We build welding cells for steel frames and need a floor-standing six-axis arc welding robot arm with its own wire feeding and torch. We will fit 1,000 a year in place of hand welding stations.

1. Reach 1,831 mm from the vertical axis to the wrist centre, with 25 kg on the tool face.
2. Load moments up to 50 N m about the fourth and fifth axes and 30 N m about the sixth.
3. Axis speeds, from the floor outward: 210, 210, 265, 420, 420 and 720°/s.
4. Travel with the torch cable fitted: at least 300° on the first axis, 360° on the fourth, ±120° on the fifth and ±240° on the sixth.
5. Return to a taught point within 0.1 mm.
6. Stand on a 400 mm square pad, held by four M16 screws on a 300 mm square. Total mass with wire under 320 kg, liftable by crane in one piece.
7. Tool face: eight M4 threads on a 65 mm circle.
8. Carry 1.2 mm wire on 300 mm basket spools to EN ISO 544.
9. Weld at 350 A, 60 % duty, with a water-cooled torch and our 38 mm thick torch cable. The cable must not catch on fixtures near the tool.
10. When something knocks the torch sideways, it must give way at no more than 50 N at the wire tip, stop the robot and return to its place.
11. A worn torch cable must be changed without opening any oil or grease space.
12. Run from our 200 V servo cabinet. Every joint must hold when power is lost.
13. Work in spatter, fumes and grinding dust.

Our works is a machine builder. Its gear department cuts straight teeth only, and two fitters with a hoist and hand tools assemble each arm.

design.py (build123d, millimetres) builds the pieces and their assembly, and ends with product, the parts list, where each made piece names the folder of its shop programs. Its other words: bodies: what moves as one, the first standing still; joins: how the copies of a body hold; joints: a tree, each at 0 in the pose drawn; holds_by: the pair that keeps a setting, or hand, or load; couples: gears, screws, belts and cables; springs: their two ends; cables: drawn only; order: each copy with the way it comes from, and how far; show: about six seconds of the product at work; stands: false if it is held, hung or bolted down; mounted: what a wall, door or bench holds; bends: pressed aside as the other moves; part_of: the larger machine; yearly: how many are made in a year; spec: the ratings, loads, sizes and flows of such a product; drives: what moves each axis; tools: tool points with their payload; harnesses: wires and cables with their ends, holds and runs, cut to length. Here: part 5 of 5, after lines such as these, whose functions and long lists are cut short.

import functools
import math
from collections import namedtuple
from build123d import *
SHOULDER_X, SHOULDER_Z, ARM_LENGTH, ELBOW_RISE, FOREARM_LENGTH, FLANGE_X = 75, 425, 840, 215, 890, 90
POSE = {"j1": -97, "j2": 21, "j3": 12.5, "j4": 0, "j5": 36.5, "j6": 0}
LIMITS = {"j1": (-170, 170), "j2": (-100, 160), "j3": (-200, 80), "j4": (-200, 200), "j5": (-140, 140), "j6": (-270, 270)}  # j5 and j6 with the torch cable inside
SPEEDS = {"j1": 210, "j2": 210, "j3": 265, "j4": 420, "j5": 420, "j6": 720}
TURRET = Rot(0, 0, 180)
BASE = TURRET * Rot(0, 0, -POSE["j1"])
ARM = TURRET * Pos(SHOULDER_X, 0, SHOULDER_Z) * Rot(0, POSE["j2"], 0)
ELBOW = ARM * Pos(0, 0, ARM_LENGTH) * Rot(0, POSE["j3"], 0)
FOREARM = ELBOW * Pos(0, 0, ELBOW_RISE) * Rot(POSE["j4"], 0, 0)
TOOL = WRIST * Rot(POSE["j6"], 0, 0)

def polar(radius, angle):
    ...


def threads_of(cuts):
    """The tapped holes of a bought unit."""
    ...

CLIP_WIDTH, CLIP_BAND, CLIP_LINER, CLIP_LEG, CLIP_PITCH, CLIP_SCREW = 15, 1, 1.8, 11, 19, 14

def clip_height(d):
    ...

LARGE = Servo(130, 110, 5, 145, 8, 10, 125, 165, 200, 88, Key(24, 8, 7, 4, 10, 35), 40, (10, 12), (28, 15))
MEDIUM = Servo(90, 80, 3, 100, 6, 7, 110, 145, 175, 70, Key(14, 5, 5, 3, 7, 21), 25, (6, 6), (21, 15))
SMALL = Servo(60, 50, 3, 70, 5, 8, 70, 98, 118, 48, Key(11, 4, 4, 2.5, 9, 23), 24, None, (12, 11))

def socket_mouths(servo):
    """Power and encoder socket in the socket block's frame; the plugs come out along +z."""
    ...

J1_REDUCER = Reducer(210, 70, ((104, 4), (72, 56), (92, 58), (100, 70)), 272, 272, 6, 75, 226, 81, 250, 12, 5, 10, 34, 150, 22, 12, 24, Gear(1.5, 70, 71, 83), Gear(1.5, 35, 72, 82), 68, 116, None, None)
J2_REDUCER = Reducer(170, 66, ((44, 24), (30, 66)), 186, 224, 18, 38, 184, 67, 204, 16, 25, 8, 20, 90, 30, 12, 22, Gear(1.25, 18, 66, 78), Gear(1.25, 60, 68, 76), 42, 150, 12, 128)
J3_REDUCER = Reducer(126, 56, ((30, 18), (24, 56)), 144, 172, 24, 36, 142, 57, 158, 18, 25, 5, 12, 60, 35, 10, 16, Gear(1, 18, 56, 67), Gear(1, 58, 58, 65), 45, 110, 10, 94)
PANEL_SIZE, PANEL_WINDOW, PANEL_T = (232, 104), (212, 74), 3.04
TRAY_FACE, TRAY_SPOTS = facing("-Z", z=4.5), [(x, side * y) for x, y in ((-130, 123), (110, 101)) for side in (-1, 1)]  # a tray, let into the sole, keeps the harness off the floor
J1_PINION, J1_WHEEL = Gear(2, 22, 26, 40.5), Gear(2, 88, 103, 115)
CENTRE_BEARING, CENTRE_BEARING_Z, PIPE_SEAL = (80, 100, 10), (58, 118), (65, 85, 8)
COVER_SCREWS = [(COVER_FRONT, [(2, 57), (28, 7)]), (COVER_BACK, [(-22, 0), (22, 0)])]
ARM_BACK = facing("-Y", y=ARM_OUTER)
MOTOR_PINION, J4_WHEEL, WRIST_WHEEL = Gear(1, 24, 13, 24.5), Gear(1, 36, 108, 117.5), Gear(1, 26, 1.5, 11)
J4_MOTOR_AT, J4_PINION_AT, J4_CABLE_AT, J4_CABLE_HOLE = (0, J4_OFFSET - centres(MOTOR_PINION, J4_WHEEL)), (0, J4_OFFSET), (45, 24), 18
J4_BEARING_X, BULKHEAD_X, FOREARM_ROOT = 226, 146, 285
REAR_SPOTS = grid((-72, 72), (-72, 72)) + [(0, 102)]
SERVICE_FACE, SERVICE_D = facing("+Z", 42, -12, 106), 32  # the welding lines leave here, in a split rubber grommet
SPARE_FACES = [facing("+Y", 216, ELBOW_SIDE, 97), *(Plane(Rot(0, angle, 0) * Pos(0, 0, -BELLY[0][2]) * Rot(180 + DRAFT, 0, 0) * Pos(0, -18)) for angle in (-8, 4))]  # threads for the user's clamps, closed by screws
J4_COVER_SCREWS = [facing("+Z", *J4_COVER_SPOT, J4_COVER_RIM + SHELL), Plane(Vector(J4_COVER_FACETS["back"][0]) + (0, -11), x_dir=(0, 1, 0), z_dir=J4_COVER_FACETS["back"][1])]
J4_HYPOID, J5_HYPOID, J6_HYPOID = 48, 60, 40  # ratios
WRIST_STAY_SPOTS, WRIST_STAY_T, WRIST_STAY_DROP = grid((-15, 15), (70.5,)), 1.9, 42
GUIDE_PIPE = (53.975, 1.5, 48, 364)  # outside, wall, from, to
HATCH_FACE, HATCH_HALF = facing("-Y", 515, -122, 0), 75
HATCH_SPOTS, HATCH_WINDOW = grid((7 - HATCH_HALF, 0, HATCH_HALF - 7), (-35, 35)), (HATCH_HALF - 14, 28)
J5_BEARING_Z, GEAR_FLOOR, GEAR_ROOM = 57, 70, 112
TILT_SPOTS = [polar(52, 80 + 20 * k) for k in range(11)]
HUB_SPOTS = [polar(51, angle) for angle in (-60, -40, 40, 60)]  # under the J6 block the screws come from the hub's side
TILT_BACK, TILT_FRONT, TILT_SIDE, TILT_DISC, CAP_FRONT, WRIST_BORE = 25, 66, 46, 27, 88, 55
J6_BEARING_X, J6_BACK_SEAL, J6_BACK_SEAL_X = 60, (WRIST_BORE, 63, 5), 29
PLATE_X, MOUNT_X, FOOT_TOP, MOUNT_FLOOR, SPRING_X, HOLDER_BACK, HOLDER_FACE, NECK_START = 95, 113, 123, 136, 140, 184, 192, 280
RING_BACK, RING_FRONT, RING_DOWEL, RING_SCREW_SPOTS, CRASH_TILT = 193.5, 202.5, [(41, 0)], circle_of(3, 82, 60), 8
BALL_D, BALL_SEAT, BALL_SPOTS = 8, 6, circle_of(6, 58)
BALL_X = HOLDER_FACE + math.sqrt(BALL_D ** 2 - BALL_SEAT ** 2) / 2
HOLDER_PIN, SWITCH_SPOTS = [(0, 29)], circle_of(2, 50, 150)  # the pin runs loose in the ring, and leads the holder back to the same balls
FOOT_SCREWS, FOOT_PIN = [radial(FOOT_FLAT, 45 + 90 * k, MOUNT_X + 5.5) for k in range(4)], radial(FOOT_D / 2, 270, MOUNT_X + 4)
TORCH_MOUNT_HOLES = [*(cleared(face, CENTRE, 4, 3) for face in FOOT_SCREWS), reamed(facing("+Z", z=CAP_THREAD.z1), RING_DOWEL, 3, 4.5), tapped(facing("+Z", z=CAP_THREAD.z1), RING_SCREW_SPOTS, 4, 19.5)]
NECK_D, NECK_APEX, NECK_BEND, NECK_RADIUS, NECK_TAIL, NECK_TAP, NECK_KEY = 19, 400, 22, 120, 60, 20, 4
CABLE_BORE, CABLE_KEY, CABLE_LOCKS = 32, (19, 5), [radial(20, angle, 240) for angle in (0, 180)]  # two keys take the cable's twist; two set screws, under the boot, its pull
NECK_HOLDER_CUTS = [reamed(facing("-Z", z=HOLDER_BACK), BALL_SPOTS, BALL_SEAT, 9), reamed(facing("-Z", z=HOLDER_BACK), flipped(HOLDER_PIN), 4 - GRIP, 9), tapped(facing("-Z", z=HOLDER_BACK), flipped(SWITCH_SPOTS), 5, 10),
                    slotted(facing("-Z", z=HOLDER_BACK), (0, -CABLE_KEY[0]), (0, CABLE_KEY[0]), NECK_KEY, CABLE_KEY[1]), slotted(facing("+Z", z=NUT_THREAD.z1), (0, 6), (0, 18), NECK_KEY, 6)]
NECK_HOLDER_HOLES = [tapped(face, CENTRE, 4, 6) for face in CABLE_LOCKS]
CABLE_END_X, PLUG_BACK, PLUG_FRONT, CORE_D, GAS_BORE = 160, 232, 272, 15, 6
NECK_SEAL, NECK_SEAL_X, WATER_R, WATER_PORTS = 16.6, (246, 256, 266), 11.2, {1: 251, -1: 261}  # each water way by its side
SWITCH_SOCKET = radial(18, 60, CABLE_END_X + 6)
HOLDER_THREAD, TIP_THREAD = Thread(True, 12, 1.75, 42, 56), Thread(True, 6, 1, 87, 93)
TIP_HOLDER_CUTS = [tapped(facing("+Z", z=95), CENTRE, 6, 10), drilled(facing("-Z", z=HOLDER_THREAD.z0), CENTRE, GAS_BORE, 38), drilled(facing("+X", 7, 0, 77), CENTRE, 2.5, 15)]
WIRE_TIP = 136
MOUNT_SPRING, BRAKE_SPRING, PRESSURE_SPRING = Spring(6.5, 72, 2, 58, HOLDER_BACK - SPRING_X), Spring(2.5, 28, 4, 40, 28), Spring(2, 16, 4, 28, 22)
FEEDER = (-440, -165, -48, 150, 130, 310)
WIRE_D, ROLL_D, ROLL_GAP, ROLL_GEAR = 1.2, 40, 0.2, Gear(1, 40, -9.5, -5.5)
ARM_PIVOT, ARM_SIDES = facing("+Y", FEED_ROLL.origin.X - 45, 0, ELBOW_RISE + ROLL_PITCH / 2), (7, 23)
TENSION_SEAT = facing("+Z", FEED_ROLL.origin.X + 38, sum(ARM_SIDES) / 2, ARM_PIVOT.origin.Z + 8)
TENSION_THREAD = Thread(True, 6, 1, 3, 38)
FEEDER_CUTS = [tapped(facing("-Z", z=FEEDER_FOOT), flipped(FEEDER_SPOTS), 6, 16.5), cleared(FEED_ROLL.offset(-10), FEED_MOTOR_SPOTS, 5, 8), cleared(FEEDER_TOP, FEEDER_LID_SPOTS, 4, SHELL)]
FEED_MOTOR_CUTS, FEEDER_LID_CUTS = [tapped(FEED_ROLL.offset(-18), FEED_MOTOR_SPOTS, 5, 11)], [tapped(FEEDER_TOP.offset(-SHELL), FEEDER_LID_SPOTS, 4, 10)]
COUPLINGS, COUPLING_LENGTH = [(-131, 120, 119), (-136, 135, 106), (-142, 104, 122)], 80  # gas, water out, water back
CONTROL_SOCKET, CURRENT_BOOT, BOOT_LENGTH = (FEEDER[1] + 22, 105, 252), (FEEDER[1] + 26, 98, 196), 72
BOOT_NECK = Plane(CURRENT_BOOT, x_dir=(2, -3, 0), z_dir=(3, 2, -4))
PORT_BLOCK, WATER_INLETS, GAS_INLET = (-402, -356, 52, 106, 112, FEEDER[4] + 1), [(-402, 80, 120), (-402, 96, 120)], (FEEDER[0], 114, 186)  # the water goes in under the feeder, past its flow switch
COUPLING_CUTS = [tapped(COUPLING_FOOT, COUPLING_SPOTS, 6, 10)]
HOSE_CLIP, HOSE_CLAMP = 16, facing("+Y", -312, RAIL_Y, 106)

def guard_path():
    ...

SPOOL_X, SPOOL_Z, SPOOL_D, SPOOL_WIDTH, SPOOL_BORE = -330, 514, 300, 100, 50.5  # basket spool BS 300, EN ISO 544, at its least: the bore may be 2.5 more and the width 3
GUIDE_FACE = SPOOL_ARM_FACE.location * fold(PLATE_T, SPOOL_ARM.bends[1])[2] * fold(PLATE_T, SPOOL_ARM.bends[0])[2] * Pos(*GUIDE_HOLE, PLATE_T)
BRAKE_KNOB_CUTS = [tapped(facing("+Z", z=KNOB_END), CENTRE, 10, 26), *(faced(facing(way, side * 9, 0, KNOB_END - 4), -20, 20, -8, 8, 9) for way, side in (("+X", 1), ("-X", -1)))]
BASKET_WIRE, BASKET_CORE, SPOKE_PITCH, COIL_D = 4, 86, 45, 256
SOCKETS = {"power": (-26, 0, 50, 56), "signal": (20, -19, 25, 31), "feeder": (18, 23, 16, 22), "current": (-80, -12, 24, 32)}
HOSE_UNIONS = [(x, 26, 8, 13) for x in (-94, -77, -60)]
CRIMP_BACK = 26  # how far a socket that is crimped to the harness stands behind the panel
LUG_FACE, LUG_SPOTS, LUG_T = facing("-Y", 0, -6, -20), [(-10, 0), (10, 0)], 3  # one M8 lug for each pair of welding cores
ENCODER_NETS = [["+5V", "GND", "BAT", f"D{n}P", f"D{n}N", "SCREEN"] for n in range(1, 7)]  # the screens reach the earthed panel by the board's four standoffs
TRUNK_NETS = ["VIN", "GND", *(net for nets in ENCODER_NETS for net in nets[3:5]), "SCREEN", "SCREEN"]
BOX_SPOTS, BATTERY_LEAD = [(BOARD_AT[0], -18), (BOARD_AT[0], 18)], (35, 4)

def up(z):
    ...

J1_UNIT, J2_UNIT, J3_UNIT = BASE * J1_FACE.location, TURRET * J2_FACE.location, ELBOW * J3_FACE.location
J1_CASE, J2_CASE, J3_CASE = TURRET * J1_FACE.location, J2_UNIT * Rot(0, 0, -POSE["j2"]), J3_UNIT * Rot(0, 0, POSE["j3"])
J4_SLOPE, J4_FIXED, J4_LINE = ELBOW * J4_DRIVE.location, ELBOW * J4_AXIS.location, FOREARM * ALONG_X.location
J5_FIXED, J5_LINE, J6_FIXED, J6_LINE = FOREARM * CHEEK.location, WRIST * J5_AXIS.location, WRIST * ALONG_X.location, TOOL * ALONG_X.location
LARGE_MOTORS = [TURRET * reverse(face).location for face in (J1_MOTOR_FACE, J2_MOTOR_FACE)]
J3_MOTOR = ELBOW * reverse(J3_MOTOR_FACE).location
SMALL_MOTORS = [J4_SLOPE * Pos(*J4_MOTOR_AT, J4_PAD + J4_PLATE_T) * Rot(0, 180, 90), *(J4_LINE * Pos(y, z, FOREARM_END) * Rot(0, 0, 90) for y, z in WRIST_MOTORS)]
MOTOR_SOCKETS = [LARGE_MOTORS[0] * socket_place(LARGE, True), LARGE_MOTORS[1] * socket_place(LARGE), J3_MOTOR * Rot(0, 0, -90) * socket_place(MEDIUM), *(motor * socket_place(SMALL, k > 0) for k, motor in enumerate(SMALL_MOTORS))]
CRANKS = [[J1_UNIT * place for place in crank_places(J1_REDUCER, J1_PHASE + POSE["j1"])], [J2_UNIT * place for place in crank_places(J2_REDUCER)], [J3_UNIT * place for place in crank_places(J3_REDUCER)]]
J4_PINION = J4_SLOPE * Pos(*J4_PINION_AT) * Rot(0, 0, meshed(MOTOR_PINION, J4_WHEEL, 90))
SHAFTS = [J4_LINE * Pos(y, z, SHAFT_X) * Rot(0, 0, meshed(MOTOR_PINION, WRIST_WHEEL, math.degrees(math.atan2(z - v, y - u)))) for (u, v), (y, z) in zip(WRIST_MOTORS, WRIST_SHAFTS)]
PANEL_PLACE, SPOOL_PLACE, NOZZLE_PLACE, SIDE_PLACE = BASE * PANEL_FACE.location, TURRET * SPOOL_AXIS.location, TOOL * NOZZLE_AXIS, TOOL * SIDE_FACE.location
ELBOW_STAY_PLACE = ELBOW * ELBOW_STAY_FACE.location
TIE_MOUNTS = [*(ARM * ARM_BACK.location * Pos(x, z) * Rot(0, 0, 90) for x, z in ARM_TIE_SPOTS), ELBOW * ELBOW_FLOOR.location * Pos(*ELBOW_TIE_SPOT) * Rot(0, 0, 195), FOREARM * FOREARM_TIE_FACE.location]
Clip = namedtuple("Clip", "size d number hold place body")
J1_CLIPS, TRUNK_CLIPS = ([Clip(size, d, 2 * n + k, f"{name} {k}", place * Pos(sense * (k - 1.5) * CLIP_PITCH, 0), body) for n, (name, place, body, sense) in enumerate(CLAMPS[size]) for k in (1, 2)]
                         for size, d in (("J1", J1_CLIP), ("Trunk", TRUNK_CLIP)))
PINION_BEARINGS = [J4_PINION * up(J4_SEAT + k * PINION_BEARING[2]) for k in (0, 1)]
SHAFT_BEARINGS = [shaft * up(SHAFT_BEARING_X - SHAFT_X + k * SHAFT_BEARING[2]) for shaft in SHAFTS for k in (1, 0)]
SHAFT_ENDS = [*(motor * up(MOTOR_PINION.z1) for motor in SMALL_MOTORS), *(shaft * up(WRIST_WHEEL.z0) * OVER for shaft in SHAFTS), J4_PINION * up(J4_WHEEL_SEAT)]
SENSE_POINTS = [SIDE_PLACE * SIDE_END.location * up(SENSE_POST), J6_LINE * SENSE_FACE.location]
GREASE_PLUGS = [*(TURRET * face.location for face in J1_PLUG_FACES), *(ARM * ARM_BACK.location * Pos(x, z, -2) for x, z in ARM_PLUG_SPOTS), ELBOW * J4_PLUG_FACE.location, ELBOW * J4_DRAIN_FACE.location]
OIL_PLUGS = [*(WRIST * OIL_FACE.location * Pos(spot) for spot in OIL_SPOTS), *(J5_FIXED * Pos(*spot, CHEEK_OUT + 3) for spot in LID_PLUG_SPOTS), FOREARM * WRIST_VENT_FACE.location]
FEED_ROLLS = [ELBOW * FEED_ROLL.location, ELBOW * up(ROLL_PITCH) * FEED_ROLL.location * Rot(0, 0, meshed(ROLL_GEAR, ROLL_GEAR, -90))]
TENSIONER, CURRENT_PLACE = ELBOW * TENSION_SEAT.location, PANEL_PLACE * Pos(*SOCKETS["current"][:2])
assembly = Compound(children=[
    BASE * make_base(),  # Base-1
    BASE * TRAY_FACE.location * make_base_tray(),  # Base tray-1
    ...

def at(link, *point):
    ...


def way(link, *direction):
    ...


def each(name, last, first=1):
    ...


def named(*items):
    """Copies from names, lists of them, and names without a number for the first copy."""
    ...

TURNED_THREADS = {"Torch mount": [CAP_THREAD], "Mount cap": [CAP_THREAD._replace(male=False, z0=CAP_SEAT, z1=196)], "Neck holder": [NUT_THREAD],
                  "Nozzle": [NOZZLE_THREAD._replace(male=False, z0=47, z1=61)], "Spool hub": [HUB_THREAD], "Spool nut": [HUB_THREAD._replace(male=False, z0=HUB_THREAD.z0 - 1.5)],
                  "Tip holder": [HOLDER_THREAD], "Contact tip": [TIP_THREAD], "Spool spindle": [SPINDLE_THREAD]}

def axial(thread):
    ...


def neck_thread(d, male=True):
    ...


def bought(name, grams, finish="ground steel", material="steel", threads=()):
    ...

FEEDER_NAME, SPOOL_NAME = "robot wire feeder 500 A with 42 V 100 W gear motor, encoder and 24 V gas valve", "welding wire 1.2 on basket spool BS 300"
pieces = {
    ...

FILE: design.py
    "Conduit gland": bought("wire conduit bulkhead coupling M16", 25, "black plastic", "PA6", neck_thread(16)),
    "Bend guard": bought("ribbed bend guard for wire conduit, bore 18", 50, "clear", "PA6"),
    "Feeder case": bought(FEEDER_NAME, 2900, "#1f2022 plastic", "PA6-GF30", [*threads_of(FEEDER_CUTS), {**axial(TENSION_THREAD), "from": at(TENSION_SEAT.location), "to": at(TENSION_SEAT.location, 0, 0, TENSION_THREAD.z1)}]),
    "Feeder lid": bought(FEEDER_NAME, 250, "#3a3b3e plastic", "PA6-GF30", threads_of(FEEDER_LID_CUTS)),
    "Feed motor": bought(FEEDER_NAME, 1100, "zinc steel", threads=threads_of(FEED_MOTOR_CUTS)),
    "Feed roll": bought(FEEDER_NAME, 150),
    "Pressure roll": bought(FEEDER_NAME, 150),
    "Pressure arm": bought(FEEDER_NAME, 65, "aluminium", "aluminium"),
    "Pressure spring": bought(FEEDER_NAME, 7, "spring steel", "spring steel"),
    "Pressure knob": bought(FEEDER_NAME, 15, "#d8321e plastic", "PA6-GF30", [axial(TENSION_THREAD._replace(male=False, z1=42))]),
    "Coupling block": bought("triple quick coupling for gas and cooling water, 6 mm hose", 200, "brass", "brass", threads_of(COUPLING_CUTS)),
    "Basket": bought(SPOOL_NAME, 400, "copper"),
    "Wire coil": bought(SPOOL_NAME, 13000, "copper")}
for name, threads in TURNED_THREADS.items():
    pieces[name]["threads"] = [axial(thread) for thread in threads]
pieces["Tip holder"]["threads"] += threads_of(TIP_HOLDER_CUTS)
pieces["Brake knob"]["threads"] = threads_of(BRAKE_KNOB_CUTS)
pieces["Neck holder"]["threads"] += threads_of(NECK_HOLDER_CUTS + NECK_HOLDER_HOLES)
pieces["Torch mount"]["threads"] += threads_of(TORCH_MOUNT_HOLES)

bodies = {"base": []}


def put(link, travel, **copies):
    """A step of the order: the copies, by the body they move with, come along the link's z (from below if travel is negative)."""
    step = []
    for body, items in copies.items():
        step += (names := named(*items) if isinstance(items, tuple) else named(items))
        bodies.setdefault(body.replace("_", " "), []).extend(names)
    return {"put": step, "from": way(link, 0, 0, travel), "travel": abs(travel)}


def one_by_one(link, travel, body, *items):
    return [put(link, travel, **{body: item}) for item in items]


def group(name, link, travel, *steps):
    """Built aside, and then put in as one."""
    return [{"group": name, "steps": list(steps)}, {"put": ["@" + name], "from": way(link, 0, 0, travel), "travel": abs(travel)}]


def bearing(name, k, link, travel, outer, inner):
    return put(link, travel, **{outer: f"{name} bearing outer ring-{k}", inner: f"{name} bearing inner ring-{k}"})


def motor(size, k, place, body, axis):
    """The servomotor as it is bought, and its key."""
    return [put(place, -10, **{body: [f"{size} {part}-{k}" for part in ("stator", "brake", "encoder", "sockets")], f"{axis}_rotor": f"{size} rotor-{k}"}), put(place * SIDEWAYS, 8, **{f"{axis}_rotor": f"{size} key-{k}"})]


def small_motor(k, body, axis):
    place = SMALL_MOTORS[k - 1]
    return [put(place, -10, **{body: f"Small motor seal-{k}"}), *group(f"{axis} motor", place, -40, *motor("Small", k, place, body, axis), *one_by_one(place, 25, f"{axis}_rotor", f"Motor pinion-{k}", f"Shaft end washer-{k}", f"Shaft end screw-{k}")),
            put(place, -20, **{body: each("Small motor screw", 4 * k, 4 * k - 3)})]


def reducer(axis, place, carrier, case):
    """With its O-rings, screwed to the link that carries its case."""
    name, unit = axis.upper(), {"j1": J1_REDUCER, "j2": J2_REDUCER, "j3": J3_REDUCER}[axis]
    return [put(place, -40, **{case: f"{name} case seal"}), put(place, -90, **{carrier: f"{name} carrier", case: f"{name} case"}, **{f"{axis}_crank_{k}": f"{name} crank-{k}" for k in (1, 2, 3)}),
            put(place, -90, **{case: each(f"{name} case screw", unit.case_count)}), put(place, -10, **{carrier: f"{name} carrier seal"})]


def wrist_shaft(k, axis):
    place, body = SHAFTS[k - 1], f"{axis}_shaft"
    return [put(place, -150, forearm=f"Needle bearing-{k}"),
            *group(f"{axis} shaft", place, -200, *one_by_one(place, -50, body, f"{axis.upper()} hypoid pinion", f"Pinion shim-{k + 1}"),
                   *(bearing("Shaft", n, place, -50, "forearm", body) for n in (2 * k - 1, 2 * k)), put(place * SIDEWAYS, 6, **{body: f"Wrist key-{k}"}))]


def grease_plugs(body, first, last):
    return [step for k in range(first, last + 1) for step in one_by_one(GREASE_PLUGS[k - 1], 20, body, f"Grease plug ring-{k}", f"Grease plug-{k}")]


def oil_plugs(body, first, last):
    return [step for k in range(first, last + 1) for step in one_by_one(OIL_PLUGS[k - 1], 25, body, f"Oil plug ring-{k}", f"Oil plug-{k}")]


def close(clip):
    band, liner, screw = (f"{clip.size} clip {part}-{clip.number}" for part in ("band", "liner", "screw"))
    return [put(clip.place, 3, **{clip.body: (band, liner)}), put(clip.place, CLIP_SCREW + 1, **{clip.body: screw})]


def tie_mount(k, body):
    return one_by_one(TIE_MOUNTS[k - 1], 15, body, f"Tie mount-{k}", f"Tie mount screw-{k}")


SIDEWAYS = Rot(0, 90, 0)
ARM_OUT, BACK_OUT, LUG_PLACE = ARM * ARM_BACK.location, FOREARM * HATCH_FACE.location, CURRENT_PLACE * LUG_FACE.location
order = [  # the base lies on its side for what comes from below, and gears are turned as they slide into mesh
    *one_by_one(BASE, 20, "base", "Base", "Pipe foot seal", "Cable pipe", each("Pipe screw", 4)), *one_by_one(BASE, 75, "base", "Stop pin", "Stop plate", each("Stop screw", 2)),
    *group("turret unit", TURRET, 160,
           *one_by_one(TURRET, -70, "turret", "Turret", "Pipe seal", "Striker screw"),
           *group("centre unit", TURRET, -60, put(TURRET, 10, j1_centre="Centre gear"), bearing("Centre", 2, TURRET, 20, "turret", "j1_centre"), bearing("Centre", 1, TURRET, -20, "base", "j1_centre")),
           *reducer("j1", J1_UNIT, "base", "turret")),
    put(BASE, -180, base=each("J1 carrier screw", 9)), put(BASE, -170, base="Pipe bush-1"), put(BASE, 25, base="Pipe bush-2"),
    *one_by_one(TURRET, 20, "turret", "Eyebolt", "Harness stay", each("Stay screw", 2), "Large motor seal-1"), *grease_plugs("turret", 1, 2),
    *group("j1 motor", LARGE_MOTORS[0], -60, *motor("Large", 1, LARGE_MOTORS[0], "turret", "j1"), *one_by_one(LARGE_MOTORS[0], 50, "j1_rotor", "J1 pinion", "Pinion washer", "Pinion nut")),
    put(TURRET, 25, turret=each("Large motor screw", 4)), put(J2_UNIT, 30, turret=each("J2 dowel", 3)),
    *group("arm unit", ARM_OUT, 60,
           *one_by_one(ARM_OUT, -35, "lower_arm", "Lower arm", "Buffer", "Buffer sleeve", "Buffer screw"), *reducer("j2", J2_UNIT, "turret", "lower_arm"), *reducer("j3", J3_UNIT, "elbow", "lower_arm"),
           *grease_plugs("lower_arm", 3, 6), *one_by_one(ARM_OUT, 15, "lower_arm", "Harness bracket", each("Harness bracket screw", 2)), *tie_mount(1, "lower_arm"), *tie_mount(2, "lower_arm")),
    *one_by_one(J2_UNIT, -70, "turret", each("J2 carrier screw", 9), "Large motor seal-2"),
    *group("j2 motor", J2_UNIT, -140, *motor("Large", 2, LARGE_MOTORS[1], "turret", "j2"), *one_by_one(J2_UNIT, 75, "j2_rotor", "J2 draw nut", "J2 input gear", "J2 gear bolt")),
    put(J2_UNIT, -25, turret=each("Large motor screw", 8, 5)),
    *group("elbow unit", J3_UNIT, -40,
           put(J4_FIXED, 10, elbow="Elbow casing"), put(J3_UNIT, 20, elbow=each("J3 dowel", 3)), *(bearing("J4", k, J4_FIXED, 40, "elbow", "forearm") for k in (1, 2)),
           *one_by_one(J4_FIXED, 25, "elbow", "J4 bearing shim", "J4 retainer", each("Retainer screw", 8), "J4 seal"), put(J4_FIXED, 80, forearm="J4 spindle"),
           *one_by_one(J4_FIXED, -145, "forearm", "J4 ring shim", "J4 hypoid ring", each("J4 ring screw", 3)),
           *group("j4 pinion", J4_SLOPE, 50, *one_by_one(J4_SLOPE, 40, "j4_pinion", "J4 hypoid pinion", "Pinion shim-1"), *(bearing("Pinion", k, J4_SLOPE, 40, "elbow", "j4_pinion") for k in (1, 2)),
                  put(J4_PINION * SIDEWAYS, 6, j4_pinion="J4 key")),
           *one_by_one(J4_SLOPE, 20, "elbow", "Pinion bearing shim", "J4 keeper", each("J4 keeper screw", 4)), *one_by_one(J4_SLOPE, 20, "j4_pinion", "J4 wheel", "Shaft end washer-6", "Shaft end screw-6"),
           *one_by_one(J4_SLOPE, 35, "elbow", each("J4 plate dowel", 2), "J4 motor plate", each("J4 plate screw", 4)), *small_motor(1, "elbow", "j4"),
           *grease_plugs("elbow", 7, 8), *tie_mount(3, "elbow"), *one_by_one(ELBOW_STAY_PLACE, 20, "elbow", "Elbow stay", each("Elbow stay screw", 2))),
    *one_by_one(J3_UNIT, -140, "elbow", "J3 screw plate", each("J3 carrier screw", 9), "Medium motor seal"),
    *group("j3 motor", J3_UNIT, -200, *motor("Medium", 1, J3_MOTOR, "elbow", "j3"), *one_by_one(J3_UNIT, 75, "j3_rotor", "J3 draw nut", "J3 input gear", "J3 gear bolt")),
    put(J3_UNIT, -100, elbow=each("Medium motor screw", 4)),
    *group("forearm unit", J4_LINE, 20, *one_by_one(J4_LINE, -80, "forearm", "Forearm", "Guide seal", "Guide bush")), *one_by_one(J4_LINE, -215, "forearm", "J4 sleeve", each("Forearm bolt", 9)), *tie_mount(4, "forearm"),
    *one_by_one(J4_FIXED, -70, "elbow", "Bulkhead", each("Bulkhead screw", 4), "Oil seal-1", "Wrist cable stay", each("Wrist stay screw", 2)),
    *group("wrist unit", J4_LINE, 130,
           put(J5_FIXED, 10, forearm="Wrist body"), bearing("J5", 1, J5_FIXED, 60, "forearm", "wrist"), *one_by_one(J5_FIXED, 55, "forearm", "J5 clamp", each("J5 clamp screw", 8)), put(J5_FIXED, -15, forearm="Oil seal-2"),
           *group("tilt unit", J5_LINE, -50, put(J5_LINE, 10, wrist="J5 hub"), bearing("Bevel", 1, J5_LINE, -15, "wrist", "j6_bevel"), put(J5_LINE, 20, j6_bevel="Bevel spacer"), bearing("Bevel", 2, J5_LINE, 15, "wrist", "j6_bevel"),
                  *one_by_one(J5_LINE, -50, "j6_bevel", "Bevel shim-1", "Bevel pinion"), *one_by_one(J5_LINE, -30, "wrist", "Hub seal", "Tilt housing", each("Tilt screw", len(TILT_SPOTS))),
                  *one_by_one(J5_LINE, 30, "wrist", each("Hub screw seal", len(HUB_SPOTS)), each("Hub screw", len(HUB_SPOTS)))),
           *one_by_one(J5_LINE, 60, "wrist", "J5 ring shim", "J5 hypoid ring", each("J5 ring screw", 8)), *one_by_one(J5_LINE, 50, "j6_bevel", "Bevel shim-2", "J6 hypoid ring", "Bevel washer", "Bevel screw"),
           put(J6_FIXED, 45, wrist="J6 back seal"),
           *group("flange unit", J6_LINE, 40, put(J6_LINE, 10, flange="Tool flange"), bearing("J6", 1, J6_LINE, -15, "wrist", "flange"), *one_by_one(J6_LINE, -35, "flange", "Bevel ring shim", "Bevel ring", each("Bevel ring screw", 8))),
           *one_by_one(J6_FIXED, 35, "wrist", "J6 bearing shim", "J6 cap", each("J6 cap screw", 5), "J6 seal"), *oil_plugs("wrist", 1, 2),
           *wrist_shaft(1, "j5"), *wrist_shaft(2, "j6"), *one_by_one(J4_LINE, -30, "forearm", "Keeper plate", each("Keeper screw", 3)),
           *(step for k, body in ((1, "j5_shaft"), (2, "j6_shaft")) for step in one_by_one(J4_LINE, -25, body, f"Wrist wheel-{k}", f"Shaft end washer-{k + 3}", f"Shaft end screw-{k + 3}")),
           *one_by_one(J5_FIXED, 15, "forearm", "Lid seal", "Wrist lid", each("Lid screw", 8)), *oil_plugs("forearm", 3, 5), *one_by_one(J4_LINE, -30, "forearm", each("Wrist dowel", 2), "Wrist plate"),
           *small_motor(2, "forearm", "j5"), *small_motor(3, "forearm", "j6")),
    put(J4_LINE, 40, forearm=each("Wrist screw", 6)), *(step for clip in J1_CLIPS + TRUNK_CLIPS for step in close(clip)), put(ELBOW, 30, elbow="Grommet"),
    *group("rear unit", J4_FIXED, -285, *one_by_one(J4_FIXED, 45, "elbow", "Rear plate", "Guide pipe")), put(J4_FIXED, -15, elbow=each("Rear plate screw", len(REAR_SPOTS))),
    *one_by_one(J3_UNIT, -100, "elbow", "Elbow cap", each("Elbow cap screw", 3)),
    *one_by_one(ELBOW, 20, "elbow", "Feeder bracket", each("Feeder bracket screw", 4), "Coupling block"), put(ELBOW, -20, elbow=each("Coupling screw", 2)),
    *one_by_one(J4_FIXED, 20, "elbow", "Red dust cap", "Blue dust cap"),
    *group("feeder unit", J4_FIXED, -40, put(J4_FIXED, -10, elbow=("Feeder case", "Feed motor", "Pressure spring", "Pressure knob"), feed_roll="Feed roll", pressure_arm="Pressure arm", pressure_roll="Pressure roll"),
           *one_by_one(J3_UNIT, -150, "elbow", each("Feed motor screw", 2), "Feeder lid"), put(ELBOW, 15, elbow=each("Feeder lid screw", 2))),
    put(ELBOW, -20, elbow=each("Feeder screw", 4)), put(J4_FIXED, -20, elbow="Bend guard"), *close(Clip("Hose", HOSE_CLIP, 1, "rail", ELBOW * HOSE_CLAMP.location, "elbow")),
    *group("panel unit", PANEL_PLACE, 40,
           *one_by_one(PANEL_PLACE, 25, "base", "Panel", each("Standoff", 4), ("Signal socket", each("Hose union", 3))), put(PANEL_PLACE, -20, base=("Signal socket nut", each("Union nut", 3))),
           *one_by_one(PANEL_PLACE, -30, "base", ("Current socket", "Current socket housing"), ("Power socket", "Feeder socket")),
           *one_by_one(PANEL_PLACE, 25, "base", ("Current socket nut", "Power socket nut", "Socket nut-1"), "Battery box"),
           *one_by_one(PANEL_PLACE, -20, "base", each("Battery box screw", 2), "Encoder board", each("Board screw", 4)), put(LUG_PLACE, 20, base=each("Lug screw", 2))),
    *one_by_one(PANEL_PLACE, 15, "base", each("Panel screw", 6), "Earth washer", "Earth screw"), *one_by_one(BASE, -15, "base", "Base tray", each("Tray screw", len(TRAY_SPOTS))),
    *one_by_one(BACK_OUT, 15, "forearm", "Hatch gasket", "Hatch", each("Hatch screw", len(HATCH_SPOTS))), put(J3_UNIT, -12, elbow=("Air elbow", "Port plug")),
    *(put(ELBOW * face.location, 12, elbow=f"Spare screw-{k}") for k, face in enumerate(SPARE_FACES, 1)),
    put(J4_SLOPE, 180, elbow="J4 cover"), *(put(J4_SLOPE * plane.location, 12, elbow=f"J4 cover screw-{k + 1}") for k, plane in enumerate(J4_COVER_SCREWS)),
    *one_by_one(ARM_OUT, 50, "lower_arm", "Arm cover", each("Arm cover screw", 4)),
    put(TURRET, 240, turret="Turret cover"), *(put(TURRET * plane.location, 15, turret=each("Turret cover screw", 2 * k + 2, 2 * k + 1)) for k, (plane, _) in enumerate(COVER_SCREWS)),
    *one_by_one(TURRET, 20, "turret", "Spool bracket", each("Spool bracket screw", 3)),
    *one_by_one(SPOOL_PLACE, 25, "turret", "Spool arm", each("Spool arm washer", 4), each("Spool arm screw", 4), "Spool spindle"), *one_by_one(SPOOL_PLACE, -25, "turret", each("Spool arm nut", 4), "Spindle screw"),
    put(TURRET * GUIDE_FACE, 25, turret="Conduit gland"), put(TURRET * GUIDE_FACE, -25, turret="Socket nut-2"),
    put(SPOOL_PLACE * SIDEWAYS, 6, turret="Brake key"), *group("hub unit", SPOOL_PLACE, 150, *one_by_one(SPOOL_PLACE, 15, "spool", "Spool hub", "Drive pin")),
    *one_by_one(SPOOL_PLACE, 55, "turret", "Brake washer", "Circlip", "Brake spring", "Brake knob"),
    *one_by_one(SPOOL_PLACE, 150, "spool", ("Basket", "Wire coil"), "Spool nut"),
    *one_by_one(J6_LINE, 15, "flange", "Tool dowel-1", "Wear sleeve", "Insulator"),
    *group("tool bracket", J6_LINE, 20, *one_by_one(J6_LINE, 25, "flange", "Tool plate", "Mount dowel", "Side plate"), put(J6_LINE, -30, flange=each("Side plate screw", 2)),
           put(SIDE_PLACE, 10, flange="Sensor disc"), put(SIDE_PLACE, -25, flange=each("Disc screw", 4))),
    *group("foot unit", J6_LINE, 15, put(J6_LINE, 10, flange="Mount foot"), put(J6_LINE * FOOT_PIN.location, 12, flange="Foot pin")),
    *one_by_one(J6_LINE, 50, "flange", "Screw insulator", "Pressure ring", each("Mount screw", 8)),
    *group("crash cartridge", J6_LINE, 100,
           *one_by_one(J6_LINE, 65, "flange", "Torch mount", "Mount spring", "Seat ring dowel"),
           *group("holder unit", J6_LINE, 40, *one_by_one(J6_LINE, -30, "torch", "Neck holder", "Holder pin", each("Crash switch", 2))),
           *group("seat unit", J6_LINE, 130, *one_by_one(J6_LINE, -10, "flange", "Seat ring", each("Seat ball", len(BALL_SPOTS)))),
           *one_by_one(J6_LINE, 130, "flange", each("Seat ring screw", 3), "Mount cap"), put(J6_LINE, -175, torch=("Cable end", "Cable end sleeve")),
           *(put(J6_LINE * face.location, 8, torch=f"Cable end screw-{k}") for k, face in enumerate(CABLE_LOCKS, 1)), put(J6_LINE, 90, flange="Boot")),
    *(put(J6_LINE * face.location, 12, flange=f"Foot screw-{k}") for k, face in enumerate(FOOT_SCREWS, 1)),
    *one_by_one(J6_LINE, 90, "torch", "Grip sleeve", ("Neck", "Neck insulation", "Neck jacket", "Neck collar", each("Neck seal", 3), "Neck nut", "Nozzle seat")),
    *one_by_one(NOZZLE_PLACE, 80, "torch", "Tip holder", "Contact tip", "Nozzle"),
    put(SENSE_POINTS[0], 10, flange="Sense post"), put(SENSE_POINTS[0], 8, flange="Sense screw-1"), put(SENSE_POINTS[1], 8, torch="Sense screw-2"),
    *({"put": each(name, 2 * k + 2, 2 * k + 1), "path": [[0, 0, 55], at(BASE, reach, 0, 0)]} for k, reach in enumerate((-150, 150)) for name in ("Anchor washer", "Anchor bolt"))]


def hinge(name, on, link, axis=(0, 0, 1), moves=None):
    limits = {"range": [limit - POSE[name] for limit in LIMITS[name]]} if name in LIMITS else {}
    return {"name": name, "type": "hinge", "on": on, "moves": moves or name, "at": at(link), "axis": way(link, *axis), **limits}


def couple(follows, drive, ratio, follower, driver, **more):
    return {"follows": follows, "drive": drive, "ratio": ratio, "between": named(follower, driver), **more}


def drive(axis, size, k, torque, ratio, efficiency, peak):
    return {"joint": axis, "by": [f"{size} stator-{k}", f"{size} rotor-{k}"], "rated": round(torque * ratio * efficiency), "peak": peak, "speed": SPEEDS[axis], "brake": True}


def reduction(unit):
    return unit.pins * unit.spur.teeth / unit.sun.teeth


J1_STAGE, J4_STAGE, WRIST_STAGE = J1_WHEEL.teeth / J1_PINION.teeth, J4_WHEEL.teeth / MOTOR_PINION.teeth, WRIST_WHEEL.teeth / MOTOR_PINION.teeth

CONDUIT = [("turret", (485, -300, 810), (-0.4, -0.1, 0.9)), ("turret", (365, -320, 910), (-0.9, -0.1, 0.4)), ("turret", (70, -365, 970), (-1, -0.1, 0.1)), ("lower arm", (-255, -380, 975), (-1, 0.1, 0)),
           ("lower arm", (-400, -330, 1040), (0.1, 0.4, 0.9)), ("lower arm", (-230, -240, 1235), (0.7, 0.4, 0.6)), ("elbow", (15, -110, 1460), (0.6, 0.4, 0.7)), ("elbow", (130, -35, 1625), (0.4, 0.3, 0.9))]  # 2300 long, for the arm stretched out and down
TORCH_CABLE = [((GUIDE_PIPE[3], 0, 0), (1, 0, 0)), ((600, 2, 27), (1, 0, 0.2)), ((745, 0, 43), (1, 0, -0.05)), ((850, 0, 19), (1, 0, -0.42))]
SHOW = [
    {"move": {"j1": 60, "j2": -25, "j3": -10, "j4": 45, "j5": 25, "j6": -90}, "seconds": 1.2},
    {"move": {"j1": 35, "j2": 12, "j3": -4, "j4": 25, "j5": 5, "j6": -40}, "seconds": 1},
    {"move": {"j1": 5, "j2": 12, "j3": -4, "j4": -25, "j5": 5, "j6": 40, "feed roll": 1080, "spool": 1080 * ROLL_D / COIL_D}, "seconds": 2.4, "steady": True},
    {"move": {"j1": -25, "j2": -20, "j3": -25, "j4": -70, "j5": 40, "j6": 200}, "seconds": 1.2},
    {"move": {"j1": 0, "j2": 0, "j3": 0, "j4": 0, "j5": 0, "j6": 0}, "seconds": 1}]

# Supply, all from the controller's cabinet and the welding source, through the base's panel; the stop circuit there cuts the drives and lets the brakes fall in.
#   200 V three-phase from the six-axis amplifier, power socket: at rated torque J1 and J2 18 A each, J3 8 A, J4 to J6 2.6 A each, four cores a motor; wound so, they reach their axes' speeds on 200 V
#   24 V from the brake outputs, two more cores a motor: 0.9 A, 0.6 A and 0.3 A
#   5 V 0.75 A and six serial pairs to the encoder inputs, signal socket: by the encoder board (fuse 1.5 A), one cable of twisted pairs an encoder, its screen earthed at both ends
#   6 V from the battery box: by the encoder board, to the encoders' turn counters
#   42 V 3 A for the feed motor, 24 V 0.3 A for the gas valve and the feeder's encoder, feeder socket: control cable
#   24 V 10 mA from the stop circuit, feeder socket: control cable, feeder, torch cable, and the crash mount's two switches in series
#   welding current, 350 A at 60% duty, current socket: four fine-stranded 25 mm2 silicone cores in open braid, two crimped into each 50 mm2 lug; gas and cooling water by the three unions
#   protective earth: a core to each motor, and a cable of its own from the cabinet to the base's earth screw
# Behind the feeder, current, gas, water and the two stop cores run inside the torch cable, which is drawn as one
MOTOR_LINES = [*(("Large", k, LARGE, 6, 18, 0.9) for k in (1, 2)), ("Medium", 1, MEDIUM, 2.5, 8, 0.6), *(("Small", k, SMALL, 0.34, 2.6, 0.3) for k in (1, 2, 3))]  # mm2, amps of motor and brake
FEEDER_CORES = [("M+", "red 0.5 mm2", 3), ("M-", "black 0.5 mm2", 3), ("+24V", "brown", 0.3), ("0V", "blue", 0.1), ("GAS", "white", 0.3), ("TACHO A", "green", 0.02), ("TACHO B", "yellow", 0.02), ("INCH", "grey", 0.02),
                ("STOP A", "pink", 0.01), ("STOP B", "violet", 0.01)]
HOSES = {"gas": "white", "water out": "blue", "water back": "red"}
SUPPLY_HOSES = [(290, (40, 20, 140), (25, 75, 132), (-30, 100, 134), (-85, 112, 124)), (262, (10, 10, 145), (-55, 70, 128), (-95, 120, 110)), (280, (20, 5, 163), (-25, 32, 165), (-75, 72, 146))]  # length, and the way
MOTOR_PLUGS = {"Large": ("M23 6", "M12 8"), "Medium": ("M17 6", "M12 8"), "Small": ("push-pull 6", "M8 6")}  # all sealed to IP67, and those for power rated for 250 V or more
# Over its 670 of free length the harness twists 255 degrees a metre at the limits of j1: its control cable bears 295, the welding cores 385
J1_SPIRAL = [(114, 25, 25), (104, -28, 30), (58, -44, 52), (16, -20, 98)]
ELBOW_LOOP = [(-8, -238, -16), (20, -285, 40), (87, -337, 72), (166, -347, 85), (234, -315, 95), (265, -250, 105), (265, -178, 114)]  # bows out behind the casing, from the arm's hub to the elbow stay

ELBOW_HOOK = [(254, -84, 103), (228, -62, 72)]  # round the belly's rim into the casing's channel
TRUNK_R = 16
FORWARD, BACKWARD, UP, DOWN = (1, 0, 0), (-1, 0, 0), (0, 0, 1), (0, 0, -1)


def end(on, by, link, point, out=UP, **more):
    return {"on": named(on)[0], "by": by, "at": at(link, *point), "out": way(link, *out), **more}


def behind_panel(on, by, socket, **more):
    return end(on, by, PANEL_PLACE, (*socket[:2], PANEL_T - 14), DOWN, **more)


def crimped(name, by, **more):
    """A socket that is made up with the harness on the bench."""
    return end("Panel", by, PANEL_PLACE, (*SOCKETS[name][:2], -CRIMP_BACK), DOWN, drawn=f"{name.capitalize()} socket-1", **more)


def solder_cups(on, socket, columns, rows, pitch):
    cups = [(socket[0] + pitch * (i - (columns - 1) / 2), socket[1] + pitch * (j - (rows - 1) / 2)) for i in range(columns) for j in range(rows)]
    return behind_panel(on, "solder", socket, pins={str(k): at(PANEL_PLACE, *cup, PANEL_T - 14) for k, cup in enumerate(cups, 1)})


def hold(link, point, along=FORWARD, **more):
    return {"at": at(link, *point), "along": way(link, *along), **more}


def led(link, *points):
    return [at(link, *point) for point in points]


def cable(kind, d, start, finish, cores, skip=0):
    return {"kind": kind, "d": d, "from": start, "to": finish, "cores": [[net, str(skip + pin), str(pin), colour, load] for pin, (net, colour, load) in enumerate(cores, 1)]}


def clamped(name):
    return f"{name} 1", CLIP_PITCH, f"{name} 2"


def sleeved(*via):
    return {"via": list(via), "cover": "sleeve"}


def braided(*via):
    """Open braid lets the heat of the welding cores out."""
    return {"via": list(via), "cover": "braid"}


motor_ends, motor_wires, motor_cables = {}, [], []
for n, (place, (size, k, servo, area, amps, brake_amps)) in enumerate(zip(MOTOR_SOCKETS, MOTOR_LINES), 1):
    for name, plug, mouth in zip(("motor", "encoder"), MOTOR_PLUGS[size], socket_mouths(servo)):
        motor_ends[f"{name} {n}"] = end(f"{size} sockets-{k}", plug, place, mouth, row=way(place, *FORWARD), keyed="numbered sleeves", **({"mm2": area} if plug == "M23 6" else {}))
    motor_ends[f"board {n}"] = {"board": "Encoder board-1", "ref": f"J{n}", "keyed": "numbered sleeves"}
    cores = [(f"J{n} U", "black", amps), (f"J{n} V", "brown", amps), (f"J{n} W", "grey", amps), ("PE", "green-yellow", 0), (f"J{n} BRAKE+", "red", brake_amps), (f"J{n} BRAKE-", "white", brake_amps)]
    if servo.tip:  # single fine-stranded wires, which bear the twist at J1
        motor_wires += [[net, f"power.{6 * n - 6 + pin}", f"motor {n}.{pin}", f"{area if pin < 5 else 0.34} mm2 flex 600 V {colour}", load] for pin, (net, colour, load) in enumerate(cores, 1)]
    else:
        motor_cables.append(cable(f"6x{area} robot cable", 5.6, "power", f"motor {n}", cores, 6 * n - 6))
    motor_cables.append(cable("3x2x0.14 screened twisted pair robot cable", 4.2, f"board {n}", f"encoder {n}", zip(ENCODER_NETS[n - 1], ("red", "black", "orange", "blue", "white", "grey"), (0.125, 0.125, 0.01, 0.05, 0.05, 0))))
for name, angle in (("motor 1", 0), ("encoder 1", -90)):  # angled plugs
    motor_ends[name].update(exit=way(TURRET, *polar(1, angle), 0), row=way(TURRET, *polar(1, angle + 90), 0))

harnesses = [
    {"name": "Arm", "after": "Wrist screw-1",
     "ends": {**motor_ends, "power": crimped("power", "heavy-duty 36", amps=40), "control in": crimped("feeder", "M17 10"),
              **{f"lug {k}": end(f"Lug screw-{k}", "ring M8", LUG_PLACE, (*spot, 0), (0, -1, 0), row=way(LUG_PLACE), amps=200, mm2=50) for k, spot in enumerate(LUG_SPOTS, 1)},
              "control": end("Feeder case", "M17 10", ELBOW, CONTROL_SOCKET, FORWARD, after="Feeder screw-1"),
              "current": end("Feeder case", "screw", ELBOW * BOOT_NECK.location, (0, 0, BOOT_LENGTH), amps=250, mm2=50, pitch=13, after="Feeder screw-1"),
              **{f"{name} union": behind_panel(f"Hose union-{k}", "fitting", union) for k, (name, union) in enumerate(zip(HOSES, HOSE_UNIONS), 1)},
              **{name: end("Coupling block", "fitting", ELBOW, place, FORWARD, after="Feeder screw-1") for name, place in zip(HOSES, COUPLINGS)}},
     "holds": {**{clip.hold: hold(clip.place, (0, 0, clip_height(clip.d)), by=f"{clip.size} clip liner-{clip.number}", after=f"{clip.size} clip screw-{clip.number}") for clip in J1_CLIPS + TRUNK_CLIPS},
               **{name: hold(TIE_MOUNTS[k], (-14, 0, 8 + (TRUNK_R if k < 3 else 6)), tie=f"Tie mount-{k + 1}") for k, name in enumerate(("arm low", "arm high", "elbow", "forearm"))},
               "pipe": hold(J4_FIXED, (0, 6.2 - WRIST_STAY_DROP, BULKHEAD_X - 20), UP, tie="Wrist cable stay-1"), "service": hold(ELBOW * SERVICE_FACE.location, (0, 0, -4), UP, by="Grommet-1", after="Grommet-1")},
     "runs": [
         {"via": ["power", 285, *led(BASE, (-90, 5, 70), (-40, 80, 40), (20, 102, 28)), "base 1"], "cover": "ties"}, ["control in", 245, *led(BASE, (-70, 65, 40), (20, 102, 24)), "base 1"], *([f"lug {k}", 355 - 15 * k, *led(BASE, (-85, -35, 95), (-45, 70, 55), (20, 102, 32)), "base 1"] for k in (1, 2)),
         *([f"{name} union", 334, *led(BASE, (-100, -40, 50), (-50, 70, 25), (20, 102, 20)), "base 1"] for name in HOSES), *([f"board {n}", 245, *led(BASE, (-70, 90, 40), (20, 106, 28)), "base 1"] for n in range(1, 7)),
         braided(*clamped("base"), 670, *led(BASE, *J1_SPIRAL), *led(TURRET, (0, 0, 150), (0, 0, 300), (-16, -18, 410)), *clamped("turret")),
         sleeved("turret 2", 245, *led(TURRET, (-110, -10, 524), (-104, 35, 530), (-75, 58, 522), (-58, 35, 506)), "motor 1"), ["turret 2", 120, *led(TURRET, (-128, -32, 508)), "encoder 1"],
         sleeved("turret 2", 270, *led(TURRET, (-116, -8, 524), (-75, 15, 532), (15, -10, 515)), "motor 2"), ["turret 2", 355, *led(TURRET, (-122, -5, 524), (-75, 28, 532), (10, -22, 512), (70, 0, 508)), "encoder 2"],
         braided("turret 2", 276, *led(TURRET, (-128, -48, 492), (-134, -68, 440), (-130, -85, 380), (-122, -106, 338)), *clamped("deck")),
         braided("deck 2", 540, *led(TURRET, (-25, -120, 296), (10, -138, 272), (60, -185, 258), (105, -240, 262), (140, -280, 315), (130, -310, 410)), *clamped("shoulder hub")),
         braided("shoulder hub 2", 233, "arm low", 212, "arm high", 227, *clamped("elbow hub")),
         braided("elbow hub 2", 575, *led(ELBOW, *ELBOW_LOOP), *clamped("elbow stay"), 148, *led(ELBOW, *ELBOW_HOOK), *clamped("mouth"), 70, "elbow"),
         sleeved("elbow", 88, *led(ELBOW, (72, -18, 17)), "motor 3"), ["elbow", 110, *led(ELBOW, (70, -20, 4)), "encoder 3"],
         *(["elbow", 382, *led(ELBOW, (82, -10, 62), (112, 8, 130), (122, 42, 195)), *led(J4_SLOPE, (*J4_CABLE_AT, 75), (*J4_CABLE_AT, 118)), name] for name in ("motor 4", "encoder 4")),
         {"via": ["elbow", 234, *led(ELBOW, (82, -30, 60), (98, -15, 135)), "pipe"], "cover": "ties"}, ["pipe", 440, *led(FOREARM, (200, -10, -33), (270, -30, -16), (335, -52, 5), (395, -72, 22)), "forearm"],
         *(["forearm", 112, f"{name} {n}"] for n in (5, 6) for name in ("motor", "encoder")),
         braided("elbow", 138, *led(ELBOW, (72, -22, 40), (46, -13, 75)), "service"),
         ["service", 400, *led(ELBOW, (15, -5, 142), (-35, 35, 130), (-15, 90, 140), (18, 106, 185), (-5, 105, 235)), "control"],
         braided("service", 350, *led(ELBOW, (46, 18, 140), (48, 75, 128), (15, 128, 116), (-45, 150, 100)), "current"),
         *(["service", length, *led(ELBOW, *points), name] for name, (length, *points) in zip(HOSES, SUPPLY_HOSES))],
     "wires": [*motor_wires, *(["WELD", f"lug {pin}.1", f"current.{pin}", "25 mm2 silicone black", 68] for pin in (1, 1, 2, 2))],
     "cables": [*motor_cables, cable("10x0.25 robot cable", 6.8, "control in", "control", FEEDER_CORES),
                *({"kind": f"{colour} PU hose 6x4", "d": 6, "from": f"{name} union", "to": name} for name, colour in HOSES.items())]},
    {"name": "Encoder trunk", "after": "Board screw-1",
     "ends": {"socket": solder_cups("Signal socket", SOCKETS["signal"], 4, 4, 3.5), "board": {"board": "Encoder board-1", "ref": "J7"}},
     "runs": [{"via": ["socket", 85, "board"], "cover": "twisted"}],
     "wires": [[net, f"socket.{pin}", f"board.{pin}", "AWG26 " + ("red", "black", "blue", "white")[pin - 1 if pin < 3 else 3 - pin % 2], 0.75 if pin < 3 else 0.05] for pin, net in enumerate(TRUNK_NETS, 1)]},
    {"name": "Battery", "after": "Board screw-1",
     "ends": {"box": end("Battery box", "lead", PANEL_PLACE, (*BATTERY_LEAD, 0), DOWN), "board": {"board": "Encoder board-1", "ref": "J8"}},
     "runs": [["box", 47, "board"]],
     "wires": [["CELLS", "box.1", "board.1", "AWG24 red", 0.01], ["GND", "box.2", "board.2", "AWG24 black", 0.01]]},
    {"name": "Feeder hoses", "after": "Feeder screw-1",
     "ends": {**{f"{name} coupling": end("Coupling block", "fitting", ELBOW, (x - COUPLING_LENGTH, y, z), BACKWARD) for name, (x, y, z) in zip(HOSES, COUPLINGS)},
              **{name: end("Feeder case", "fitting", ELBOW, port, BACKWARD) for name, port in zip(HOSES, (GAS_INLET, *WATER_INLETS))}},
     "holds": {"rail": hold(ELBOW * HOSE_CLAMP.location, (0, 0, clip_height(HOSE_CLIP)), BACKWARD, by="Hose clip liner-1", after="Hose clip screw-1"),
               "fan": hold(ELBOW, (-470, 134, 68), (-1, 0, -0.35)), "fork": hold(ELBOW, (-478, 76, 99), (1, 0.1, 0.55))},
     "runs": [*([f"{name} coupling", length, "rail"] for name, length in zip(HOSES, (105, 101, 96))), {"via": ["rail", 165, "fan"], "cover": "ties"},
              ["fan", 345, *led(ELBOW, (-545, 130, 66), (-583, 126, 115), (-556, 122, 172)), "gas"],
              {"via": ["fan", 202, *led(ELBOW, (-530, 120, 47), (-545, 90, 52), (-520, 73, 74)), "fork"], "cover": "ties"}, ["fork", 83, "water out"], ["fork", 86, "water back"]],
     "cables": [{"kind": "black PU hose 8x5", "d": 8, "from": f"{name} coupling", "to": name} for name in HOSES]},
    {"name": "Flow switch", "after": "Feeder screw-1",
     "ends": {"switch": end("Feeder case", "lead", ELBOW, (PORT_BLOCK[0], 60, 120), BACKWARD), "feeder": end("Feeder case", "M8 3", ELBOW, (FEEDER[0], 70, 228), BACKWARD)},
     "runs": [["switch", 390, *led(ELBOW, (-500, 56, 108), (-570, 66, 116), (-582, 70, 160), (-540, 70, 218)), "feeder"]],
     "cables": [cable("2x0.25 cable", 4.2, "switch", "feeder", [("+24V", "brown", 0.02), ("FLOW", "blue", 0.02)])]},
    {"name": "Torch water", "after": "Feeder screw-1",
     "ends": {"feeder": end("Feeder case", "fitting", ELBOW, (FEEDER[1], 48, 230), FORWARD), "adapter": end("Feeder case", "fitting", ELBOW, (-125, -8, ELBOW_RISE - 22), (0, -0.35, -1))},
     "runs": [["feeder", 195, *led(ELBOW, (-112, 44, 205), (-110, 32, 158), (-120, -8, 155)), "adapter"]],
     "cables": [{"kind": "blue PU hose 6x4", "d": 6, "from": "feeder", "to": "adapter"}]},
    {"name": "Crash stop", "after": "Cable end-1",  # the socket bridges its two middle pins
     "ends": {**{f"switch {k}": end(f"Crash switch-{k}", "lead", J6_LINE, (*spot, HOLDER_BACK - 8), DOWN) for k, spot in enumerate(SWITCH_SPOTS, 1)},
              "socket": end("Cable end sleeve", "JST GH 4", J6_LINE * SWITCH_SOCKET.location, (0, 0, 0), row=way(J6_LINE))},
     "runs": [sleeved(f"switch {k}", 75, *led(J6_LINE, *((*polar(24, 60 + side * angle), x) for angle, x in ((95, 162), (70, 154), (40, 162)))), "socket") for k, side in ((1, 1), (2, -1))],  # long enough to unplug behind the cartridge
     "wires": [[net, lead, f"socket.{pin}", "AWG28 PTFE " + colour, 0.01]
               for pin, (net, lead, colour) in enumerate((("STOP A", "switch 1.1", "pink"), ("STOP LINK", "switch 1.2", "white"), ("STOP LINK", "switch 2.1", "white"), ("STOP B", "switch 2.2", "violet")), 1)]},
    {"name": "Touch sense",  # nozzle, jacket and nut are dead, and feel for the work; up to an insulated post where the user's sensor takes it
     "ends": {name: end(f"Sense screw-{k + 1}", "ring M4", SENSE_POINTS[k], (0, 0, 0), out, row=way(SENSE_POINTS[k])) for k, (name, out) in enumerate((("plate", (1, -0.6, 0)), ("nut", (-0.3, -1, 0))))},
     "runs": [["plate", 132, *led(TOOL, (235, -78, 54), (275, -55, 42)), "nut"]],
     "wires": [["SENSE", "plate.1", "nut.1", "1.5 mm2 silicone black", 0.05]]}]

product = {
    "name": "Six-axis arc welding robot with wire feeder and torch",
    "yearly": 1000,
    "pieces": pieces,
    "bodies": bodies,
    "joins": [[*named(a, b), how] for how, pairs in {
        "press": [("Pipe seal", "Turret"), ("J4 seal", "J4 retainer"), ("Oil seal-1", "Bulkhead"), ("Oil seal-2", "Wrist body"), ("J6 seal", "J6 cap"), ("J6 back seal", "Tilt housing"), ("Guide seal", "Forearm"), ("Guide bush", "Forearm"),
                  ("Grip sleeve", "Neck holder"), ("Tool dowel-1", "Tool flange"), ("Holder pin", "Neck holder"), ("Mount dowel", "Tool plate"), ("Seat ring dowel", "Torch mount"), ("Foot pin", "Mount foot"), ("Drive pin", "Spool hub"), *((name, "Cable pipe") for name in each("Pipe bush", 2)),
                  ("Blue dust cap", "Coupling block"), ("Red dust cap", "Coupling block"), ("Bend guard", "Feeder case"), ("Grommet", "Elbow casing"),
                  *((name, "Panel") for name in each("Standoff", 4)), *((name, "Wrist body") for name in each("Needle bearing", 2) + each("Wrist dowel", 2)),
                  *((name, "Turret") for name in each("J2 dowel", 3)), *((name, "Elbow casing") for name in each("J3 dowel", 3) + each("J4 plate dowel", 2)),
                  *((name, "Seat ring") for name in each("Seat ball", len(BALL_SPOTS))), *((name, "Centre gear") for name in each("Centre bearing inner ring", 2))],
        "weld": [("Guide pipe", "Rear plate")]}.items() for a, b in pairs],  # filler 309L
    "joints": [
        hinge("j1", "base", J1_CASE, moves="turret"), hinge("j2", "turret", J2_UNIT, (0, 0, -1), "lower arm"), hinge("j3", "lower arm", J3_UNIT, (0, 0, -1), "elbow"),
        # The robot's own wrist has all of j5; past 127 degrees the torch's side bracket must be turned clear by j6.
        hinge("j4", "elbow", J4_LINE * up(J4_BEARING_X), moves="forearm"), hinge("j5", "forearm", J5_LINE * up(J5_BEARING_Z), (0, 0, -1), "wrist"), hinge("j6", "wrist", J6_LINE * up(J6_BEARING_X), moves="flange"),
        *(hinge(f"j{n + 1} crank {k + 1}", body, place * up(35)) for n, body in enumerate(("base", "turret", "elbow")) for k, place in enumerate(CRANKS[n])),
        hinge("j1 centre", "turret", J1_CASE * up(CENTRE_BEARING_Z[1])),
        *(hinge(f"j{n + 1} rotor", body, place) for n, (body, place) in enumerate(zip(("turret", "turret", "elbow", "elbow", "forearm", "forearm"), (*LARGE_MOTORS, J3_MOTOR, *SMALL_MOTORS)))),
        hinge("j4 pinion", "elbow", PINION_BEARINGS[0]), hinge("j5 shaft", "forearm", SHAFT_BEARINGS[0]), hinge("j6 shaft", "forearm", SHAFT_BEARINGS[2]), hinge("j6 bevel", "wrist", J5_LINE * up(J5_BEARING_Z)),
        # The torch gives way to every side; the joint is the way over one pair of balls
        {**hinge("crash", "flange", J6_LINE * Pos(0, BALL_SPOTS[-1][1], BALL_X), BACKWARD, "torch"), "range": [0, CRASH_TILT], "holds_by": named("Neck holder", "Seat ball-2")},
        {**hinge("pressure arm", "elbow", ELBOW * ARM_PIVOT.location * up(ARM_SIDES[0]), DOWN), "range": [0, 2], "holds_by": "load"},
        hinge("feed roll", "elbow", FEED_ROLLS[0]), hinge("pressure roll", "pressure arm", FEED_ROLLS[1]), {**hinge("spool", "turret", SPOOL_PLACE), "holds_by": named("Spool hub", "Spool spindle")}],
    "couples": [  # each motor drives its axis; the trains are listed from the axis back, and a sun meshes with all three cranks
        *(couple(f"{axis} crank {k}", axis, sense * unit.pins, f"{axis.upper()} crank-{k}", f"{axis.upper()} case", unit=True) for axis, unit, sense in (("j1", J1_REDUCER, 1), ("j2", J2_REDUCER, -1), ("j3", J3_REDUCER, 1)) for k in (1, 2, 3)),
        couple("j1 centre", "j1 crank 1", -(reduction(J1_REDUCER) + 1) / J1_REDUCER.pins, "Centre gear", "J1 crank-1"), couple("j1 rotor", "j1 centre", J1_STAGE, "J1 pinion", "Centre gear"),
        *(couple(f"{axis} rotor", f"{axis} crank 1", -unit.spur.teeth / unit.sun.teeth, f"{axis.upper()} input gear", f"{axis.upper()} crank-1") for axis, unit in (("j2", J2_REDUCER), ("j3", J3_REDUCER))),
        couple("j4 pinion", "j4", J4_HYPOID, "J4 hypoid pinion", "J4 hypoid ring", unit=True), couple("j4 rotor", "j4 pinion", J4_STAGE, "Motor pinion-1", "J4 wheel"),
        couple("j5 shaft", "j5", J5_HYPOID, "J5 hypoid pinion", "J5 hypoid ring", unit=True), couple("j5 rotor", "j5 shaft", -WRIST_STAGE, "Motor pinion-2", "Wrist wheel-1"),
        # The j6 hypoid ring turns with j5 too, which the controller takes out at the j6 motor; a couple has only one driver
        couple("j6 bevel", "j6", -1, "Bevel pinion", "Bevel ring", unit=True), couple("j6 shaft", "j6 bevel", J6_HYPOID, "J6 hypoid pinion", "J6 hypoid ring", unit=True),
        couple("j6 rotor", "j6 shaft", -WRIST_STAGE, "Motor pinion-3", "Wrist wheel-2"),
        couple("pressure roll", "feed roll", -1, "Pressure roll", "Feed roll")],
    "bends": [named("Boot", "Grip sleeve"), named("Boot", "Neck holder")],
    "springs": [{"copy": "Mount spring-1", "from": ["flange", at(J6_LINE, 0, 0, SPRING_X)], "to": ["torch", at(J6_LINE, 0, 0, HOLDER_BACK)]},
                {"copy": "Pressure spring-1", "from": ["elbow", at(TENSIONER, 0, 0, PRESSURE_SPRING.fitted)], "to": ["pressure arm", at(TENSIONER)]}],
    "drives": [
        drive("j1", "Large", 1, 12, (reduction(J1_REDUCER) + 1) * J1_STAGE, 0.8, 2900), drive("j2", "Large", 2, 12, reduction(J2_REDUCER), 0.85, 3200), drive("j3", "Medium", 1, 4, reduction(J3_REDUCER), 0.85, 1200),
        drive("j4", "Small", 1, 1.3, J4_HYPOID * J4_STAGE, 0.7, 160), drive("j5", "Small", 2, 1.3, J5_HYPOID * WRIST_STAGE, 0.65, 140), {**drive("j6", "Small", 3, 1.3, J6_HYPOID * WRIST_STAGE, 0.67, 90), "with": "j5"},
        {"joint": "feed roll", "by": named("Feed motor", "Feed roll-1"), "rated": 4, "peak": 8, "speed": 1200}],
    "tools": [{"on": "Tool flange-1", "at": at(TOOL, FLANGE_X, 0, 0), "payload_kg": 25}],
    "cables": [  # the liners in which the welding wire slides, and the wire itself
        {"d": 7, "finish": "#f07818 plastic", "through": [
            ["turret", at(TURRET * GUIDE_FACE, 0, 0, 26), way(TURRET * GUIDE_FACE)], *([body, list(point), list(heading)] for body, point, heading in CONDUIT),
            *(["elbow", at(ELBOW, *guard_path() @ share), way(ELBOW, *-(guard_path() % share))] for share in (1, 0.87, 0.56)), ["elbow", at(J4_FIXED, 0, 0, FEEDER[0] - 22), way(J4_FIXED)]]},
        {"d": 38, "finish": "black rubber", "through": [
            ["elbow", at(J4_FIXED, 0, 0, GUIDE_PIPE[2] + 20), way(J4_FIXED)], *(["forearm", at(FOREARM, *point), way(FOREARM, *heading)] for point, heading in TORCH_CABLE),
            ["wrist", at(J6_FIXED, 0, 0, TILT_BACK), way(J6_FIXED)], ["torch", at(J6_LINE, 0, 0, CABLE_END_X), way(J6_LINE)]]},
        {"d": 4.5, "finish": "spring steel", "through": [["torch", at(place, 0, 0, z), way(place)] for place, z in ((J6_LINE, CABLE_END_X), (J6_LINE, NECK_APEX - 24), (NOZZLE_PLACE, 24), (NOZZLE_PLACE, TIP_THREAD.z0))]},
        {"d": WIRE_D, "finish": "copper", "through": [["turret", at(TURRET, SPOOL_X - COIL_D / 2, 280, SPOOL_Z + 5), [0, 0, 1]], ["turret", at(TURRET * GUIDE_FACE, 0, 0, -22), way(TURRET * GUIDE_FACE)]]},
        {"d": WIRE_D, "finish": "copper", "through": [["elbow", at(J4_FIXED, 0, 0, x), way(J4_FIXED)] for x in (FEEDER[0] - 22, GUIDE_PIPE[2] + 20)]},
        {"d": WIRE_D, "finish": "copper", "through": [["torch", at(NOZZLE_PLACE, 0, 0, z), way(NOZZLE_PLACE)] for z in (WIRE_TIP - 20, WIRE_TIP)]}],
    "harnesses": harnesses,
    "order": order,
    "show": SHOW,
    "stands": False,
    "mounted": named("Base"),
    "part_of": "welding cell",
    "spec": {"grams": 287000, "volts": 200, "mates": [["Tool flange-1", "PCD 65"]],
             "flows": [{"of": "argon", "bar": 0.5, "in": at(J6_LINE, 0, 0, CABLE_END_X + 3), "out": at(NOZZLE_PLACE, 6, 0, 120), "bore": 2},
                       {"of": "water", "bar": 3, "in": at(J6_LINE, WATER_R, 0, CABLE_END_X + 3), "out": at(J6_LINE, -WATER_R, 0, CABLE_END_X + 3), "bore": 1.5}]}}
